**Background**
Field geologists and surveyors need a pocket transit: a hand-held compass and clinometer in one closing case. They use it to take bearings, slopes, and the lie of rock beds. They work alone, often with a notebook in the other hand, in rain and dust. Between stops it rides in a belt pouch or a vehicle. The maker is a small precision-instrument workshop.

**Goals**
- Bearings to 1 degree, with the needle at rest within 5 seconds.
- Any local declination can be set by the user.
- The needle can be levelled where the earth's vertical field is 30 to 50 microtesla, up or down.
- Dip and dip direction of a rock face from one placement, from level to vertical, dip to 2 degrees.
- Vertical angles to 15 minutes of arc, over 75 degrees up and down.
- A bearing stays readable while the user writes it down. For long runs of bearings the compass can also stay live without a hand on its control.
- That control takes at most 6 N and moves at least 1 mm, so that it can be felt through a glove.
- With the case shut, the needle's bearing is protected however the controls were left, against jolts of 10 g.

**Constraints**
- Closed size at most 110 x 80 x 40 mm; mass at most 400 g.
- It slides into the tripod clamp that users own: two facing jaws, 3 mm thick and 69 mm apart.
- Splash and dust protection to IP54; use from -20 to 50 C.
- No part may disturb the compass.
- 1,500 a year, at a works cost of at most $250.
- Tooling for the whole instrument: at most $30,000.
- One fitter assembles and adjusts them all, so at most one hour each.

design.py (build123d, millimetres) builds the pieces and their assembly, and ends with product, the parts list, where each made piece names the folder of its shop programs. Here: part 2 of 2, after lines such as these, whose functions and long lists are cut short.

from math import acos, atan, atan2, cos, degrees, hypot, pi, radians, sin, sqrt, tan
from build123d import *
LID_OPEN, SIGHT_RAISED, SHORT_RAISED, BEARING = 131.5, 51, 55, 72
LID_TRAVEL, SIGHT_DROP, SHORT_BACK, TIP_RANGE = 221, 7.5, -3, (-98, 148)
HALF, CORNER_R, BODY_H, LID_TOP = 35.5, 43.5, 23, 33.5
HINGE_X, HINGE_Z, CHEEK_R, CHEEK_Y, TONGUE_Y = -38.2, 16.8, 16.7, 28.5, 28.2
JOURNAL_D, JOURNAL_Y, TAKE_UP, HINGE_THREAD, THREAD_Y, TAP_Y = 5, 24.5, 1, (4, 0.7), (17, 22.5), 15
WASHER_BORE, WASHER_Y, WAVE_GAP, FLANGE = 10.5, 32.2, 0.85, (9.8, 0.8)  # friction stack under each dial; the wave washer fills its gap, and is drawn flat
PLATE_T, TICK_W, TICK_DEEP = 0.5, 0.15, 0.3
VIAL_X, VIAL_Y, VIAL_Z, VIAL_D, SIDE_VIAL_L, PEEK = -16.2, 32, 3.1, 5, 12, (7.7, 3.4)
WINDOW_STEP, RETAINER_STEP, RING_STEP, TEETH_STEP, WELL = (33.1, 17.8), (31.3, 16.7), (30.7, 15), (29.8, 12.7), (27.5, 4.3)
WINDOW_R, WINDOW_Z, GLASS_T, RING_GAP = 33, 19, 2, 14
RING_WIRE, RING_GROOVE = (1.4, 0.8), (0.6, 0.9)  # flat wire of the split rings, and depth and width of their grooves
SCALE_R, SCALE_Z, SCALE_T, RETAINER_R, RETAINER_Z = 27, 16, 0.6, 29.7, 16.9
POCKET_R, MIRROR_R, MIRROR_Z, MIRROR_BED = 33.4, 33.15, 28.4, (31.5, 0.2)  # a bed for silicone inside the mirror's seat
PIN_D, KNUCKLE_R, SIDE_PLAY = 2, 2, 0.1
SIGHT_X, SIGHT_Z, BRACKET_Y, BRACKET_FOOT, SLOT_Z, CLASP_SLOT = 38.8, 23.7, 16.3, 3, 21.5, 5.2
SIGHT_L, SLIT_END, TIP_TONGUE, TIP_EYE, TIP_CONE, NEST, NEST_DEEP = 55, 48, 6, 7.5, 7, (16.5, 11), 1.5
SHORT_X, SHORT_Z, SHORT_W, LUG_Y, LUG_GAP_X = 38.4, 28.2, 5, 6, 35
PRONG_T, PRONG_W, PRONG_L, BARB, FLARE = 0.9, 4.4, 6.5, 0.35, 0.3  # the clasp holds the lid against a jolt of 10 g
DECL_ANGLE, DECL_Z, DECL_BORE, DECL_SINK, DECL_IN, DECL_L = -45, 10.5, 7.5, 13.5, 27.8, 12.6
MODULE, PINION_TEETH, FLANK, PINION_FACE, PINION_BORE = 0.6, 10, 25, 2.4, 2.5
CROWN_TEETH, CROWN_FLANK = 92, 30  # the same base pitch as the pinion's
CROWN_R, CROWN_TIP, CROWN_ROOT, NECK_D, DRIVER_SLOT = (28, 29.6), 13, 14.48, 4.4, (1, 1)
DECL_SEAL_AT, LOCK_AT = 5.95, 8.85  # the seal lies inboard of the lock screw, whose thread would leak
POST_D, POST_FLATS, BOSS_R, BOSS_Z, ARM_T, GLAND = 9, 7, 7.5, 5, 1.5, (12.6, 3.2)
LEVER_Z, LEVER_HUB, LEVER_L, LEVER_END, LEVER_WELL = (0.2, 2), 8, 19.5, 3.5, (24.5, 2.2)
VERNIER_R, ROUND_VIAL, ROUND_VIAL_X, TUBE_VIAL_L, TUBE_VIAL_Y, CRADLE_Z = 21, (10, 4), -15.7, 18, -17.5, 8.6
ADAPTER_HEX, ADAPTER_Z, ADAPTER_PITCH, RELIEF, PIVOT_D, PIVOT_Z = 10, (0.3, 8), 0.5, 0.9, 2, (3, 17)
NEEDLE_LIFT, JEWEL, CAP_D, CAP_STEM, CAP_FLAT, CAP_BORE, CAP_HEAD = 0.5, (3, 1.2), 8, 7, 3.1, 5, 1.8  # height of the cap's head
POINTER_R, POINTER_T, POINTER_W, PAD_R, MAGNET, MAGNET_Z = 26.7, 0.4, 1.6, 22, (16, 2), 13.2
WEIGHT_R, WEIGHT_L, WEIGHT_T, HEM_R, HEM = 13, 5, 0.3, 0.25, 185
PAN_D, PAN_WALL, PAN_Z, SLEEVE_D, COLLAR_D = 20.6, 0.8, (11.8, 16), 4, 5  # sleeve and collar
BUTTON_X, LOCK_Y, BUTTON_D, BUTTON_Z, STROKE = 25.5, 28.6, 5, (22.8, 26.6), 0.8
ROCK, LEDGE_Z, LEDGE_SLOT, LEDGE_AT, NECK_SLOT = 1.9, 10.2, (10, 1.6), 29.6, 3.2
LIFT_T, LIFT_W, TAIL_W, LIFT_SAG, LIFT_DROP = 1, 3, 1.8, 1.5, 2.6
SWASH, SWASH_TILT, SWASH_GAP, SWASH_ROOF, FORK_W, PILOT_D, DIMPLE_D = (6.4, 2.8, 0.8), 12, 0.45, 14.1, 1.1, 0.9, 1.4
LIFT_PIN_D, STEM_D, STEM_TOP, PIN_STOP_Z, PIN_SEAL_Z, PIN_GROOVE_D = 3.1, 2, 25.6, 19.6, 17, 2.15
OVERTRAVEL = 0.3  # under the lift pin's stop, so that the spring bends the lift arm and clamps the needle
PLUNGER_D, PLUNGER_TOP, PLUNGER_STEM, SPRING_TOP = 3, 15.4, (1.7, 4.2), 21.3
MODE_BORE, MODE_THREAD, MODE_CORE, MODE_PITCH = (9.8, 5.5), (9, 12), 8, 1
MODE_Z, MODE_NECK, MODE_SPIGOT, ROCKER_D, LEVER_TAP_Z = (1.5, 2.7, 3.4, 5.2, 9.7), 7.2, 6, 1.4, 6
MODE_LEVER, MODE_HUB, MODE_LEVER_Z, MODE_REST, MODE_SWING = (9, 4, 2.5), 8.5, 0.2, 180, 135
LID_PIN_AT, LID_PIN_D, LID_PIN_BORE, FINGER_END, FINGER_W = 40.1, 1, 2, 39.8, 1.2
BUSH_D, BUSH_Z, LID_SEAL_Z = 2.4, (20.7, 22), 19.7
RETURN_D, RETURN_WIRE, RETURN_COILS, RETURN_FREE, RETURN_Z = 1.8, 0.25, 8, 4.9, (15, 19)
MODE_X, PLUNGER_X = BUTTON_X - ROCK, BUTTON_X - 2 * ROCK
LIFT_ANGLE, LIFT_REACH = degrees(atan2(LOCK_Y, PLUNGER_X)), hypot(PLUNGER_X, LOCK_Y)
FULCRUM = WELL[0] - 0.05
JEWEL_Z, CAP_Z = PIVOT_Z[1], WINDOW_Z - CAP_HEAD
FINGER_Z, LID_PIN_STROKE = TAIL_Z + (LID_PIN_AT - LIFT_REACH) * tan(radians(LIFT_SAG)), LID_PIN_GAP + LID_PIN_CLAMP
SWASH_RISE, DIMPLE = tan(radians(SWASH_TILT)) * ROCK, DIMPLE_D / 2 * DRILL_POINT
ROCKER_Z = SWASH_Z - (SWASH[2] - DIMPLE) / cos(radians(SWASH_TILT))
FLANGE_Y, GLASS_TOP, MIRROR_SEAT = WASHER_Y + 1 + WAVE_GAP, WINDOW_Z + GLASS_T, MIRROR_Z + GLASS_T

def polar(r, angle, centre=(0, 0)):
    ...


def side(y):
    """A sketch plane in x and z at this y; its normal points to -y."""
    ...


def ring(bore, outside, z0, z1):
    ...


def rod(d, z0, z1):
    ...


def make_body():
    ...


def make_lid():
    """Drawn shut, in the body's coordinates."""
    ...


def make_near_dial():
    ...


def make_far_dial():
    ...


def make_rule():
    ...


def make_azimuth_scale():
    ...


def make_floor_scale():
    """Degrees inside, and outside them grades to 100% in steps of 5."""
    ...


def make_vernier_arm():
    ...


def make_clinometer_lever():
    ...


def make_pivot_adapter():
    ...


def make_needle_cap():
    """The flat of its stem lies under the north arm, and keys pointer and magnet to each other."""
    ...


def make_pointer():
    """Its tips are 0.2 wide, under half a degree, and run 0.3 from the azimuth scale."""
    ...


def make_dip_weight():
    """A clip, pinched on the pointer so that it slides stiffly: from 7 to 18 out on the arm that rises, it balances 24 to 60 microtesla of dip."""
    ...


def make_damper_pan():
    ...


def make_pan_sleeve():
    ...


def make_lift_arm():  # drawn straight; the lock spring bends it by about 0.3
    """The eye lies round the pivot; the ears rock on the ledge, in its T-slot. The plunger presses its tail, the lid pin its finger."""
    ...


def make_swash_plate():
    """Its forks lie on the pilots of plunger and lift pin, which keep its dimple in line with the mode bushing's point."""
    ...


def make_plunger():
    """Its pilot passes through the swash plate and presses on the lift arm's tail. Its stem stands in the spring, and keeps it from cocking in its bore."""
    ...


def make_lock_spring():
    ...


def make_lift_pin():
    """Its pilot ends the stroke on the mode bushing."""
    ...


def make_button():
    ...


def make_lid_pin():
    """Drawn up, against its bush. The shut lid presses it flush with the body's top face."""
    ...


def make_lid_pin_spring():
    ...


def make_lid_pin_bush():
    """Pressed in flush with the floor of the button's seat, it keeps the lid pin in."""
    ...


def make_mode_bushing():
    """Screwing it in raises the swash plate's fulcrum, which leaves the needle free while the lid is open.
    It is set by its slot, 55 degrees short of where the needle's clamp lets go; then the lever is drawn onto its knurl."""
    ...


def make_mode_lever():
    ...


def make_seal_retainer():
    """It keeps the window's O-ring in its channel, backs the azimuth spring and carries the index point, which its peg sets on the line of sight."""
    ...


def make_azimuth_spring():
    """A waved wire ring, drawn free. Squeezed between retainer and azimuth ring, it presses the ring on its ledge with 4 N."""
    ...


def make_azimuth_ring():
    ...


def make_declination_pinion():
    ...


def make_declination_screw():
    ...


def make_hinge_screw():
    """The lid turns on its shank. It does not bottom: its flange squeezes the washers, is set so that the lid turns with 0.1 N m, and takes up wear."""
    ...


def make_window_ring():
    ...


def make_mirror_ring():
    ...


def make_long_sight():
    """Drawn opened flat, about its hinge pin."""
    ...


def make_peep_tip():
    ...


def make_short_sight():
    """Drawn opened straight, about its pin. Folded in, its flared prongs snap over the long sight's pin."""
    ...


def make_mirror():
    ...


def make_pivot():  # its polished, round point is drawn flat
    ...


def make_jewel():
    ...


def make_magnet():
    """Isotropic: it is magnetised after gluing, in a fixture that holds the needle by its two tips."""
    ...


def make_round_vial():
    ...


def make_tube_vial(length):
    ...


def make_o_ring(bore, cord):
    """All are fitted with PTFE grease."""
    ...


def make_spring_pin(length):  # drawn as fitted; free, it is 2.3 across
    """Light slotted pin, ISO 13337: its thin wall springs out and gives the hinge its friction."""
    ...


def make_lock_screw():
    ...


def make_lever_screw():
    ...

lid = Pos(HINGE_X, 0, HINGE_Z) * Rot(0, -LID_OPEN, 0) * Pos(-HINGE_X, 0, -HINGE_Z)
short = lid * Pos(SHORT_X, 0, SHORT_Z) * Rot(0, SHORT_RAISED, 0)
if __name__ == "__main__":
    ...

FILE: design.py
    sight = Pos(SIGHT_X, 0, SIGHT_Z) * Rot(0, -SIGHT_RAISED, 0)
    tip = sight * Pos(SIGHT_L, 0, 0)
    ends = [Pos(HINGE_X, 0, HINGE_Z) * Rot(a, 0, 0) for a in (90, -90)]  # z runs out along the hinge
    pinion = Rot(0, 0, DECL_ANGLE) * Pos(DECL_IN, 0, DECL_Z) * Rot(0, 90, 0) * Rot(0, 0, 90)
    lift = Rot(0, 0, LIFT_ANGLE) * Pos(FULCRUM, 0, LEDGE_Z) * Rot(0, -LIFT_SAG, 0) * Pos(-FULCRUM, 0, 0)
    mode = Pos(MODE_X, LOCK_Y, 0) * Rot(0, 0, MODE_REST)
    swash = Pos(MODE_X, LOCK_Y, ROCKER_Z) * Rot(0, -SWASH_TILT, 0) * Pos(0, 0, -DIMPLE)
    needle, button, plunger = Rot(0, 0, BEARING), Pos(BUTTON_X, LOCK_Y, 0), Pos(PLUNGER_X, LOCK_Y, 0)
    lid_pin = Pos(*polar(LID_PIN_AT, LIFT_ANGLE), 0)
    lock = Pos(*polar(DECL_IN + LOCK_AT, DECL_ANGLE), DECL_Z - NECK_D / 2 - 6) * Rot(180, 0, 0)
    along_x, along_y, deck = Rot(0, 90, 0), Rot(90, 0, 0), BOSS_Z + ARM_T

    assembly = Compound(children=[
        make_body(),  # Body-1
        lid * make_lid(),  # Lid-1
        lid * ends[0] * Pos(0, 0, HALF - PLATE_T) * make_near_dial(),  # Near dial-1
        lid * ends[1] * Pos(0, 0, HALF - PLATE_T) * make_far_dial(),  # Far dial-1
        lid * Location(side(PLATE_T - HALF)) * make_rule(),  # Rule-1
        lid * make_mirror(),  # Mirror-1
        lid * Pos(0, 0, MIRROR_Z - RING_WIRE[1]) * make_mirror_ring(),  # Mirror ring-1
        *[end * make_hinge_screw() for end in ends],  # Hinge screw with thread lock
        *[end * Pos(0, 0, FLANGE_Y - 0.5) * ring(5.3, 10, 0, 0.5) for end in ends],  # Wave washer
        *[end * Pos(0, 0, WASHER_Y) * ring(5.3, 10, 0, 1) for end in ends],  # Friction washer
        short * make_short_sight(),  # Short sight-1
        short * along_y * make_spring_pin(2 * LUG_Y),  # Short sight pin-1
        sight * make_long_sight(),  # Long sight-1
        sight * along_y * make_spring_pin(30),  # Long sight pin-1
        tip * make_peep_tip(),  # Peep tip-1
        tip * along_y * make_spring_pin(12),  # Tip pin-1
        *[Pos(VIAL_X, y, VIAL_Z) * along_x * make_tube_vial(SIDE_VIAL_L) for y in (-VIAL_Y, VIAL_Y)],  # Side vial
        Pos(0, 0, WELL[1]) * make_floor_scale(),  # Floor scale-1
        make_clinometer_lever(),  # Clinometer lever-1
        Pos(0, 0, (LEVER_Z[1] + GLAND[1]) / 2) * make_o_ring(9, 1.5),  # Lever seal-1
        make_vernier_arm(),  # Vernier arm-1
        Pos(ROUND_VIAL_X, 0, deck) * make_round_vial(),  # Round vial-1
        Pos(0, TUBE_VIAL_Y, CRADLE_Z) * along_x * make_tube_vial(TUBE_VIAL_L),  # Clinometer vial-1
        make_pivot_adapter(),  # Pivot adapter-1
        make_pivot(),  # Pivot-1
        make_damper_pan(),  # Damper pan-1
        make_pan_sleeve(),  # Pan sleeve-1
        needle * make_needle_cap(),  # Needle cap-1
        make_jewel(),  # Jewel-1
        needle * Pos(0, 0, CAP_Z - POINTER_T) * make_pointer(),  # Pointer-1
        needle * make_magnet(),  # Magnet-1
        needle * Pos(-WEIGHT_R, 0, CAP_Z - POINTER_T) * make_dip_weight(),  # Dip weight-1
        lift * make_lift_arm(),  # Lift arm-1
        swash * make_swash_plate(),  # Swash plate-1
        plunger * make_plunger(),  # Plunger-1
        plunger * Pos(0, 0, PLUNGER_TOP) * make_lock_spring(),  # Lock spring-1
        button * make_lift_pin(),  # Lift pin-1
        button * Pos(0, 0, PIN_SEAL_Z) * make_o_ring(STEM_D, 0.6),  # Lift pin seal-1
        button * make_button(),  # Button-1
        lid_pin * make_lid_pin(),  # Lid pin-1
        lid_pin * Pos(0, 0, LID_SEAL_Z) * make_o_ring(LID_PIN_D, 0.6),  # Lid pin seal-1
        lid_pin * Pos(0, 0, RETURN_Z[0]) * make_lid_pin_spring(),  # Lid pin spring-1
        lid_pin * make_lid_pin_bush(),  # Lid pin bush-1
        mode * make_mode_bushing(),  # Mode bushing-1
        mode * Pos(0, 0, sum(MODE_Z[2:4]) / 2) * make_o_ring(7, 1.5),  # Bushing seal-1
        mode * Pos(0, 0, MODE_LEVER_Z) * make_mode_lever(),  # Mode lever-1
        mode * Pos(0, 0, MODE_LEVER_Z) * Rot(180, 0, 0) * make_lever_screw(),  # Lever screw with thread lock-1
        pinion * make_declination_screw(),  # Declination screw-1
        pinion * make_declination_pinion(),  # Declination pinion-1
        pinion * Pos(0, 0, DECL_SEAL_AT) * make_o_ring(5.5, 1),  # Pinion seal-1
        lock * make_lock_screw(),  # Lock screw-1
        Rot(0, 0, DECL_ANGLE) * make_azimuth_ring(),  # Azimuth ring-1
        Pos(0, 0, SCALE_Z) * make_azimuth_scale(),  # Azimuth scale-1
        Pos(0, 0, (SCALE_Z + RETAINER_Z) / 2) * make_azimuth_spring(),  # Azimuth spring-1
        make_seal_retainer(),  # Seal retainer-1
        Pos(0, 0, (WINDOW_STEP[1] + WINDOW_Z) / 2) * make_o_ring(63, 1.5),  # Window seal-1
        rod(2 * WINDOW_R, WINDOW_Z, GLASS_TOP),  # Window-1
        Pos(0, 0, GLASS_TOP) * Rot(0, 0, -100) * make_window_ring(),  # Window ring-1
    ])

    def made(name, material, finish):
        return {name: {"folder": name.lower().replace(" ", "_"), "material": material, "finish": finish}}

    def at(place):
        return list(place.position)

    def put(copies, way, travel=40):
        return {"put": [c if c[-1].isdigit() or c[0] == "@" else c + "-1" for c in copies.split(", ")], "from": list(way), "travel": travel}

    def group(name, first, *steps):
        return {"group": name, "steps": [{"put": [first + "-1"]}, *steps]}

    def in_place(copy, how="opened"):
        return {"put": [copy + "-1"], "in_place": how}

    def joint(name, kind, on, place, axis, **more):
        return {"name": name, "type": kind, "on": on, "moves": name, "at": at(place), "axis": list(axis), **more}

    def copies(names):
        return [name + "-1" for name in names.split(", ")]

    BILLET, SHEET, BRASS, BRONZE = "aluminium 6061-T6", "aluminium 5052-H32", "brass C360", "phosphor bronze"
    SATIN, BLACK, SPIRIT = "aluminium", "black anodised", "#a6d84a plastic"
    Z, MINUS_Z, NEAR, FAR = (0, 0, 1), (0, 0, -1), (0, -1, 0), (0, 1, 0)
    outward, lid_face = (*polar(1, DECL_ANGLE), 0), (sin(radians(LID_OPEN)), 0, -cos(radians(LID_OPEN)))
    folded = {"long sight": 180 - SIGHT_RAISED, "short sight": 180 - SHORT_RAISED}
    seal = {"material": "silicone", "finish": "white plastic"}
    stainless = {"material": "stainless steel 316", "finish": "stainless steel"}

    product = {
        "name": "Geologist's pocket transit",
        "yearly": 1500,
        "pieces": {
            **made("Body", BILLET, SATIN), **made("Lid", BILLET, SATIN),
            **made("Near dial", SHEET, BLACK), **made("Far dial", SHEET, BLACK), **made("Rule", SHEET, BLACK),
            **made("Azimuth spring", BRONZE, "bronze"), **made("Mirror ring", BRONZE, "bronze"), **made("Window ring", BRONZE, "bronze"),
            **made("Long sight", BILLET, BLACK), **made("Peep tip", BILLET, BLACK), **made("Short sight", "acetal (POM)", "black plastic"),
            **made("Floor scale", SHEET, BLACK), **made("Vernier arm", BILLET, BLACK), **made("Clinometer lever", BILLET, BLACK),
            **made("Pivot adapter", BRASS, "brass"),
            **made("Damper pan", "copper", "blackened"), **made("Pan sleeve", BRASS, "brass"),
            **made("Needle cap", BILLET, BLACK), **made("Pointer", SHEET, BLACK), **made("Dip weight", "brass C260", "blackened"),
            **made("Lift arm", BRONZE, "blackened"), **made("Swash plate", "brass C260", "brass"), **made("Plunger", BRASS, "brass"),
            **made("Lock spring", "stainless steel 316", "stainless steel"), **made("Lift pin", BRASS, "brass"), **made("Button", "silicone", "white plastic"),
            **made("Lid pin", BRASS, "brass"), **made("Lid pin bush", BRASS, "brass"), **made("Lid pin spring", "stainless steel 316", "stainless steel"),
            **made("Mode bushing", BRASS, "brass"), **made("Mode lever", SHEET, BLACK),
            **made("Declination screw", BRASS, "blackened"), **made("Declination pinion", BRASS, "brass"),
            **made("Azimuth ring", BILLET, BLACK), **made("Azimuth scale", SHEET, BLACK),
            **made("Seal retainer", "ABS", "#c8e63c plastic"),
            "Window": {"bought": "mineral glass disc 66 x 2 +-0.05, edges seamed", "material": "glass", "finish": "clear"},
            "Mirror": {"bought": "glass mirror 66.3 x 2 +-0.05 with centre line and window", "material": "glass", "finish": "chrome"},
            "Jewel": {"bought": "sapphire vee jewel 3 x 1.2", "material": "glass", "finish": "#b0203c plastic"},
            "Pivot": {"bought": "tungsten carbide instrument pivot 2 x 14, non-magnetic", "finish": "nickel"},
            "Magnet": {"bought": "bonded NdFeB ring magnet 16 x 7 x 2 with D bore, 0.65 T, epoxy coated", "finish": "dark grey paint", "grams": 2},
            "Round vial": {"bought": "round spirit vial 10 x 4", "material": "acrylic", "finish": SPIRIT},
            "Clinometer vial": {"bought": "tubular spirit vial 5 x 18", "material": "acrylic", "finish": SPIRIT},
            "Side vial": {"bought": "tubular spirit vial 5 x 12", "material": "acrylic", "finish": "#2c4a38 plastic"},
            "Hinge screw with thread lock": {"folder": "hinge_screw", **stainless},
            "Lever screw with thread lock": {"bought": "ISO10642 M2x5", **stainless},
            "Lock screw": {"bought": "ISO4026 M3x6", **stainless},
            "Wave washer": {"bought": "DIN137 M5", **stainless}, "Friction washer": {"bought": "NYLON M5"},
            "Long sight pin": {"bought": "slotted spring pin ISO 13337 2 x 30", **stainless},
            "Short sight pin": {"bought": "slotted spring pin ISO 13337 2 x 12", **stainless},
            "Tip pin": {"bought": "slotted spring pin ISO 13337 2 x 12", **stainless},
            "Window seal": {"bought": "ORING 63x1.5", **seal}, "Lever seal": {"bought": "ORING 9x1.5", **seal},
            "Bushing seal": {"bought": "ORING 7x1.5", **seal}, "Pinion seal": {"bought": "ORING 5.5x1", **seal},
            "Lift pin seal": {"bought": "ORING 2x0.6", **seal}, "Lid pin seal": {"bought": "ORING 1x0.6", **seal},
        },
        "bodies": {
            "frame": ["Body-1"],
            "lid": copies("Lid, Near dial, Far dial, Rule, Mirror, Mirror ring, Short sight pin"),
            "short sight": ["Short sight-1"], "long sight": copies("Long sight, Tip pin"), "tip": ["Peep tip-1"],
            "clinometer": copies("Clinometer lever, Vernier arm, Round vial, Clinometer vial, Pivot adapter, Pivot"),
            "needle": copies("Needle cap, Jewel, Pointer, Magnet, Dip weight"), "pan": copies("Damper pan, Pan sleeve"),
            "lift arm": ["Lift arm-1"], "swash": ["Swash plate-1"], "plunger": ["Plunger-1"],
            "button": copies("Lift pin, Lift pin seal, Button"), "lid pin": copies("Lid pin, Lid pin seal"),
            "mode": copies("Mode bushing, Bushing seal, Mode lever, Lever screw with thread lock"),
            "pinion": copies("Declination screw, Declination pinion, Pinion seal"), "lock screw": ["Lock screw-1"],
            "azimuth": copies("Azimuth ring, Azimuth scale"),
        },
        "joins": [
            *[[c, "Lid-1", "glue"] for c in copies("Near dial, Far dial, Rule, Mirror")],  # mirror and vials are bedded in silicone
            *[[c, "Body-1", "glue"] for c in (*copies("Floor scale, Side vial"), "Side vial-2")],
            *[[c, "Needle cap-1", "glue"] for c in copies("Jewel, Pointer, Magnet")],
            *[[c, "Vernier arm-1", "glue"] for c in copies("Round vial, Clinometer vial")],
            ["Azimuth scale-1", "Azimuth ring-1", "glue"], ["Dip weight-1", "Pointer-1", "clamp"],
            ["Pivot adapter-1", "Clinometer lever-1", "glue"],  # sealant locks the thread and keeps water out of it
            ["Pivot-1", "Pivot adapter-1", "glue"],  # retaining compound; nothing presses on the point
            ["Mirror ring-1", "Lid-1", "snap"], ["Window ring-1", "Body-1", "snap"],
            ["Long sight pin-1", "Body-1", "press"], ["Short sight pin-1", "Lid-1", "press"], ["Tip pin-1", "Long sight-1", "press"],
            ["Mode lever-1", "Mode bushing-1", "press"], ["Pan sleeve-1", "Damper pan-1", "press"], ["Declination pinion-1", "Declination screw-1", "press"],
            ["Lid pin bush-1", "Body-1", "press"],
            ["Button-1", "Lift pin-1", "press"],  # rubber, stretched over the grooved stem
        ],
        "joints": [
            joint("lid", "hinge", "frame", ends[0], NEAR, range=[-LID_OPEN, LID_TRAVEL - LID_OPEN], after=folded, lifted=True, holds_by=copies("Friction washer, Lid")),
            joint("short sight", "hinge", "lid", short, FAR, range=[SHORT_BACK - SHORT_RAISED, folded["short sight"]], holds_by=copies("Short sight pin, Short sight")),
            joint("long sight", "hinge", "frame", sight, NEAR, range=[-SIGHT_RAISED - SIGHT_DROP, folded["long sight"]], holds_by=copies("Long sight pin, Long sight")),
            joint("tip", "hinge", "long sight", tip, NEAR, range=list(TIP_RANGE), holds_by=copies("Tip pin, Peep tip")),
            joint("clinometer", "hinge", "frame", Pos(0, 0, BOSS_Z), Z, range=[-90, 90], holds_by=copies("Lever seal, Clinometer lever")),
            joint("button", "slide", "frame", button * Pos(0, 0, PIN_SEAL_Z), MINUS_Z, range=[-OVERTRAVEL, STROKE]),
            joint("lid pin", "slide", "frame", lid_pin * Pos(0, 0, LID_SEAL_Z), MINUS_Z, range=[0, LID_PIN_STROKE]),
            joint("mode", "screw", "frame", mode * Pos(0, 0, MODE_Z[-1] - 2), Z, range=[0, MODE_SWING], pitch=MODE_PITCH, holds_by=copies("Bushing seal, Body")),
            # lid pin, swash, plunger, lift arm and pan go as far as lid, button or mode lever drives them, not to stops of their own
            joint("swash", "turn-slide", "frame", Pos(MODE_X, LOCK_Y, ROCKER_Z), Z, about=list(FAR), range={"slide": [0, 0.5], "turn": [0, 2 * SWASH_TILT + 1]}),
            joint("plunger", "slide", "frame", plunger * Pos(0, 0, PLUNGER_TOP), Z, range=[0, 1.3]),
            joint("lift arm", "hinge", "frame", lift * Pos(FULCRUM, 0, 0), (*polar(1, LIFT_ANGLE - 90), 0), range=[0, LIFT_DROP]),
            joint("pan", "slide", "frame", Pos(0, 0, PAN_Z[0]), MINUS_Z, range=[0, 1.2]),
            # the needle turns all round without a stop, and the earth's field is its load
            joint("needle", "turn-slide", "frame", Pos(0, 0, JEWEL_Z), MINUS_Z, range={"slide": [0, NEEDLE_LIFT], "turn": [-180, 180]}, holds_by="load"),
            joint("lock screw", "screw", "frame", lock, MINUS_Z, range=[0, 17 * 360], pitch=0.5, comes_out=True, lifted=True),
            joint("pinion", "hinge", "frame", pinion, outward, after={"lock screw": 360}, holds_by=copies("Lock screw, Declination screw")),
            joint("azimuth", "hinge", "frame", Pos(0, 0, RING_STEP[1]), Z, holds_by=copies("Azimuth spring, Azimuth ring")),
        ],
        "couples": [{"follows": "azimuth", "drive": "pinion", "ratio": -PINION_TEETH / CROWN_TEETH, "between": copies("Azimuth ring, Declination pinion")}],
        "followers": [
            {"joint": "swash.slide", "between": copies("Swash plate, Mode bushing"), "toward": -1},
            {"joint": "swash.turn", "between": copies("Swash plate, Lift pin"), "toward": -1},
            {"joint": "plunger", "between": copies("Plunger, Swash plate"), "toward": -1},
            {"joint": "lid pin", "between": copies("Lid pin, Lid"), "toward": -1},
            {"joint": "lift arm", "between": ["finger", *copies("Plunger, Lid pin")], "toward": 1},
            {"joint": "finger", "between": ["finger", "Lid pin-1"], "toward": -1},
            {"joint": "pan", "between": copies("Pan sleeve, Lift arm"), "toward": 1},
            {"joint": "needle.slide", "between": copies("Needle cap, Pan sleeve"), "toward": 1},
            *[{"joint": prong, "between": copies("Short sight, Long sight pin"), "toward": -1} for prong in ("outer prong", "inner prong")],
        ],
        "limbs": [*[{"name": name, "of": "Short sight-1", "box": [[x - 1.4, -SHORT_W / 2, KNUCKLE_R], [x + 0.9, SHORT_W / 2, PRONG_L + 0.5]],
                     "at": at(short * Pos(x, 0, KNUCKLE_R)), "axis": list(axis), "range": [0, 8]} for name, x, axis in (("outer prong", -1.6, NEAR), ("inner prong", 1.3, FAR))],
                  {"name": "finger", "of": "Lift arm-1", "box": [[FULCRUM, -LEDGE_SLOT[0] / 2, -0.5], [CORNER_R, LEDGE_SLOT[0] / 2, LIFT_T + 0.5]],
                   "at": at(lift * Pos(FULCRUM, 0, 0)), "axis": [*polar(1, LIFT_ANGLE + 90), 0], "range": [0, 1.4]}],
        "springs": [{"copy": "Lock spring-1", "from": ["plunger", [PLUNGER_X, LOCK_Y, PLUNGER_TOP]], "to": ["frame", [PLUNGER_X, LOCK_Y, SPRING_TOP]]},
                    {"copy": "Lid pin spring-1", "from": ["frame", at(lid_pin * Pos(0, 0, RETURN_Z[0]))], "to": ["lid pin", at(lid_pin * Pos(0, 0, RETURN_Z[1]))]}],

        "order": [
            {"put": ["Body-1"]}, put("Side vial, Side vial-2", MINUS_Z), put("Floor scale", Z),  # centred by a jig on the post's bore
            put("Lever seal", MINUS_Z), put("Clinometer lever", MINUS_Z),
            put("Vernier arm", Z), put("Pivot adapter", Z),
            put("Round vial, Clinometer vial", Z),  # trued in their beds, with the body on a level plate or square and the vernier at zero
            put("Lid pin spring", Z), group("lid pin", "Lid pin", in_place("Lid pin seal")), put("@lid pin", Z), put("Lid pin bush", Z),
            group("pin", "Lift pin", in_place("Lift pin seal")), put("@pin", MINUS_Z), put("Button", Z),
            put("Lock spring", MINUS_Z), put("Plunger", MINUS_Z), put("Swash plate", MINUS_Z),
            # the plunger is pushed in through the open bore; the arm's tail then keeps it and the plate in place
            {"put": ["Lift arm-1"], "path": [[*polar(-10, LIFT_ANGLE), 0], [0, 0, 30]]}, put("Pivot", Z),
            group("bushing", "Mode bushing", in_place("Bushing seal")), put("@bushing", MINUS_Z),
            group("pan", "Damper pan", put("Pan sleeve", MINUS_Z)), put("@pan", Z),
            group("pinion", "Declination screw", put("Declination pinion", (*polar(-1, DECL_ANGLE), 0)), in_place("Pinion seal")), put("@pinion", outward), put("Lock screw", MINUS_Z),
            group("azimuth", "Azimuth ring", put("Azimuth scale", Z)), put("@azimuth", Z), put("Azimuth spring", Z),
            group("needle", "Needle cap", put("Jewel", MINUS_Z), put("Pointer", MINUS_Z), put("Magnet", MINUS_Z), put("Dip weight", (*polar(1, BEARING + 90), 0))), put("@needle", Z),
            put("Seal retainer", Z), put("Window seal", Z), put("Window", Z), put("Window ring", Z),  # both split rings are squeezed to go in
            put("Mode lever", MINUS_Z), put("Lever screw with thread lock", MINUS_Z),  # after the bushing has been set
            group("sight", "Long sight", put("Peep tip", Z), put("Tip pin", NEAR)), put("@sight", (1, 0, 1)), put("Long sight pin", NEAR, 60),
            group("lid", "Lid", put("Mirror", lid_face), in_place("Mirror ring"), put("Rule", NEAR), put("Short sight", Z), put("Short sight pin", NEAR, 60)),
            put("@lid", (-1, 0, 0.5), 60),
            *[put(f"{name}-{n}", way) for n, way in ((1, NEAR), (2, FAR)) for name in ("Friction washer", "Wave washer", "Hinge screw with thread lock")],
            put("Near dial", NEAR), put("Far dial", FAR),  # zeroed on the body's index, with the lid shut
        ],
        "show": [
            {"move": {"button": STROKE}, "seconds": 0.4}, {"move": {"needle.turn": 70}, "seconds": 0.8}, {"move": {"needle.turn": 0}, "seconds": 0.8},
            {"move": {"button": 0}, "seconds": 0.4}, {"move": {"clinometer": 60, "mode": MODE_SWING}, "seconds": 0.8},
            {"move": {**folded, "clinometer": 0}, "seconds": 1.3}, {"move": {"lid": -LID_OPEN}, "seconds": 1.5},
        ],
        "spec": {"grams": 360, "ip": 54, "use": "hand-held, outdoor", "celsius": [-20, 50]},
    }
    for name in ("Window ring", "Mirror ring", "Azimuth spring", "Dip weight", "Long sight pin", "Short sight pin", "Tip pin"):
        product["pieces"][name]["flexible"] = True
    for name, male, d, pitch, (x, y), z0, z1 in (("Body", False, MODE_THREAD[0], MODE_PITCH, (MODE_X, LOCK_Y), MODE_BORE[1], MODE_THREAD[1]),
                                                 ("Mode bushing", True, MODE_THREAD[0], MODE_PITCH, (0, 0), *MODE_Z[3:]),
                                                 ("Hinge screw with thread lock", True, *HINGE_THREAD, (0, 0), *THREAD_Y),
                                                 ("Clinometer lever", False, 5, ADAPTER_PITCH, (0, 0), LEVER_Z[0], deck - 0.2),
                                                 ("Pivot adapter", True, 5, ADAPTER_PITCH, (0, 0), ADAPTER_Z[0], deck - RELIEF)):
        product["pieces"][name]["threads"] = [{"male": male, "d": d, "pitch": pitch, "from": [x, y, z0], "to": [x, y, z1]}]
    product["pieces"]["Body"]["threads"] += [{"male": False, "d": HINGE_THREAD[0], "pitch": HINGE_THREAD[1], "from": [HINGE_X, k * (JOURNAL_Y - TAKE_UP), HINGE_Z],
                                              "to": [HINGE_X, k * TAP_Y, HINGE_Z]} for k in (-1, 1)]
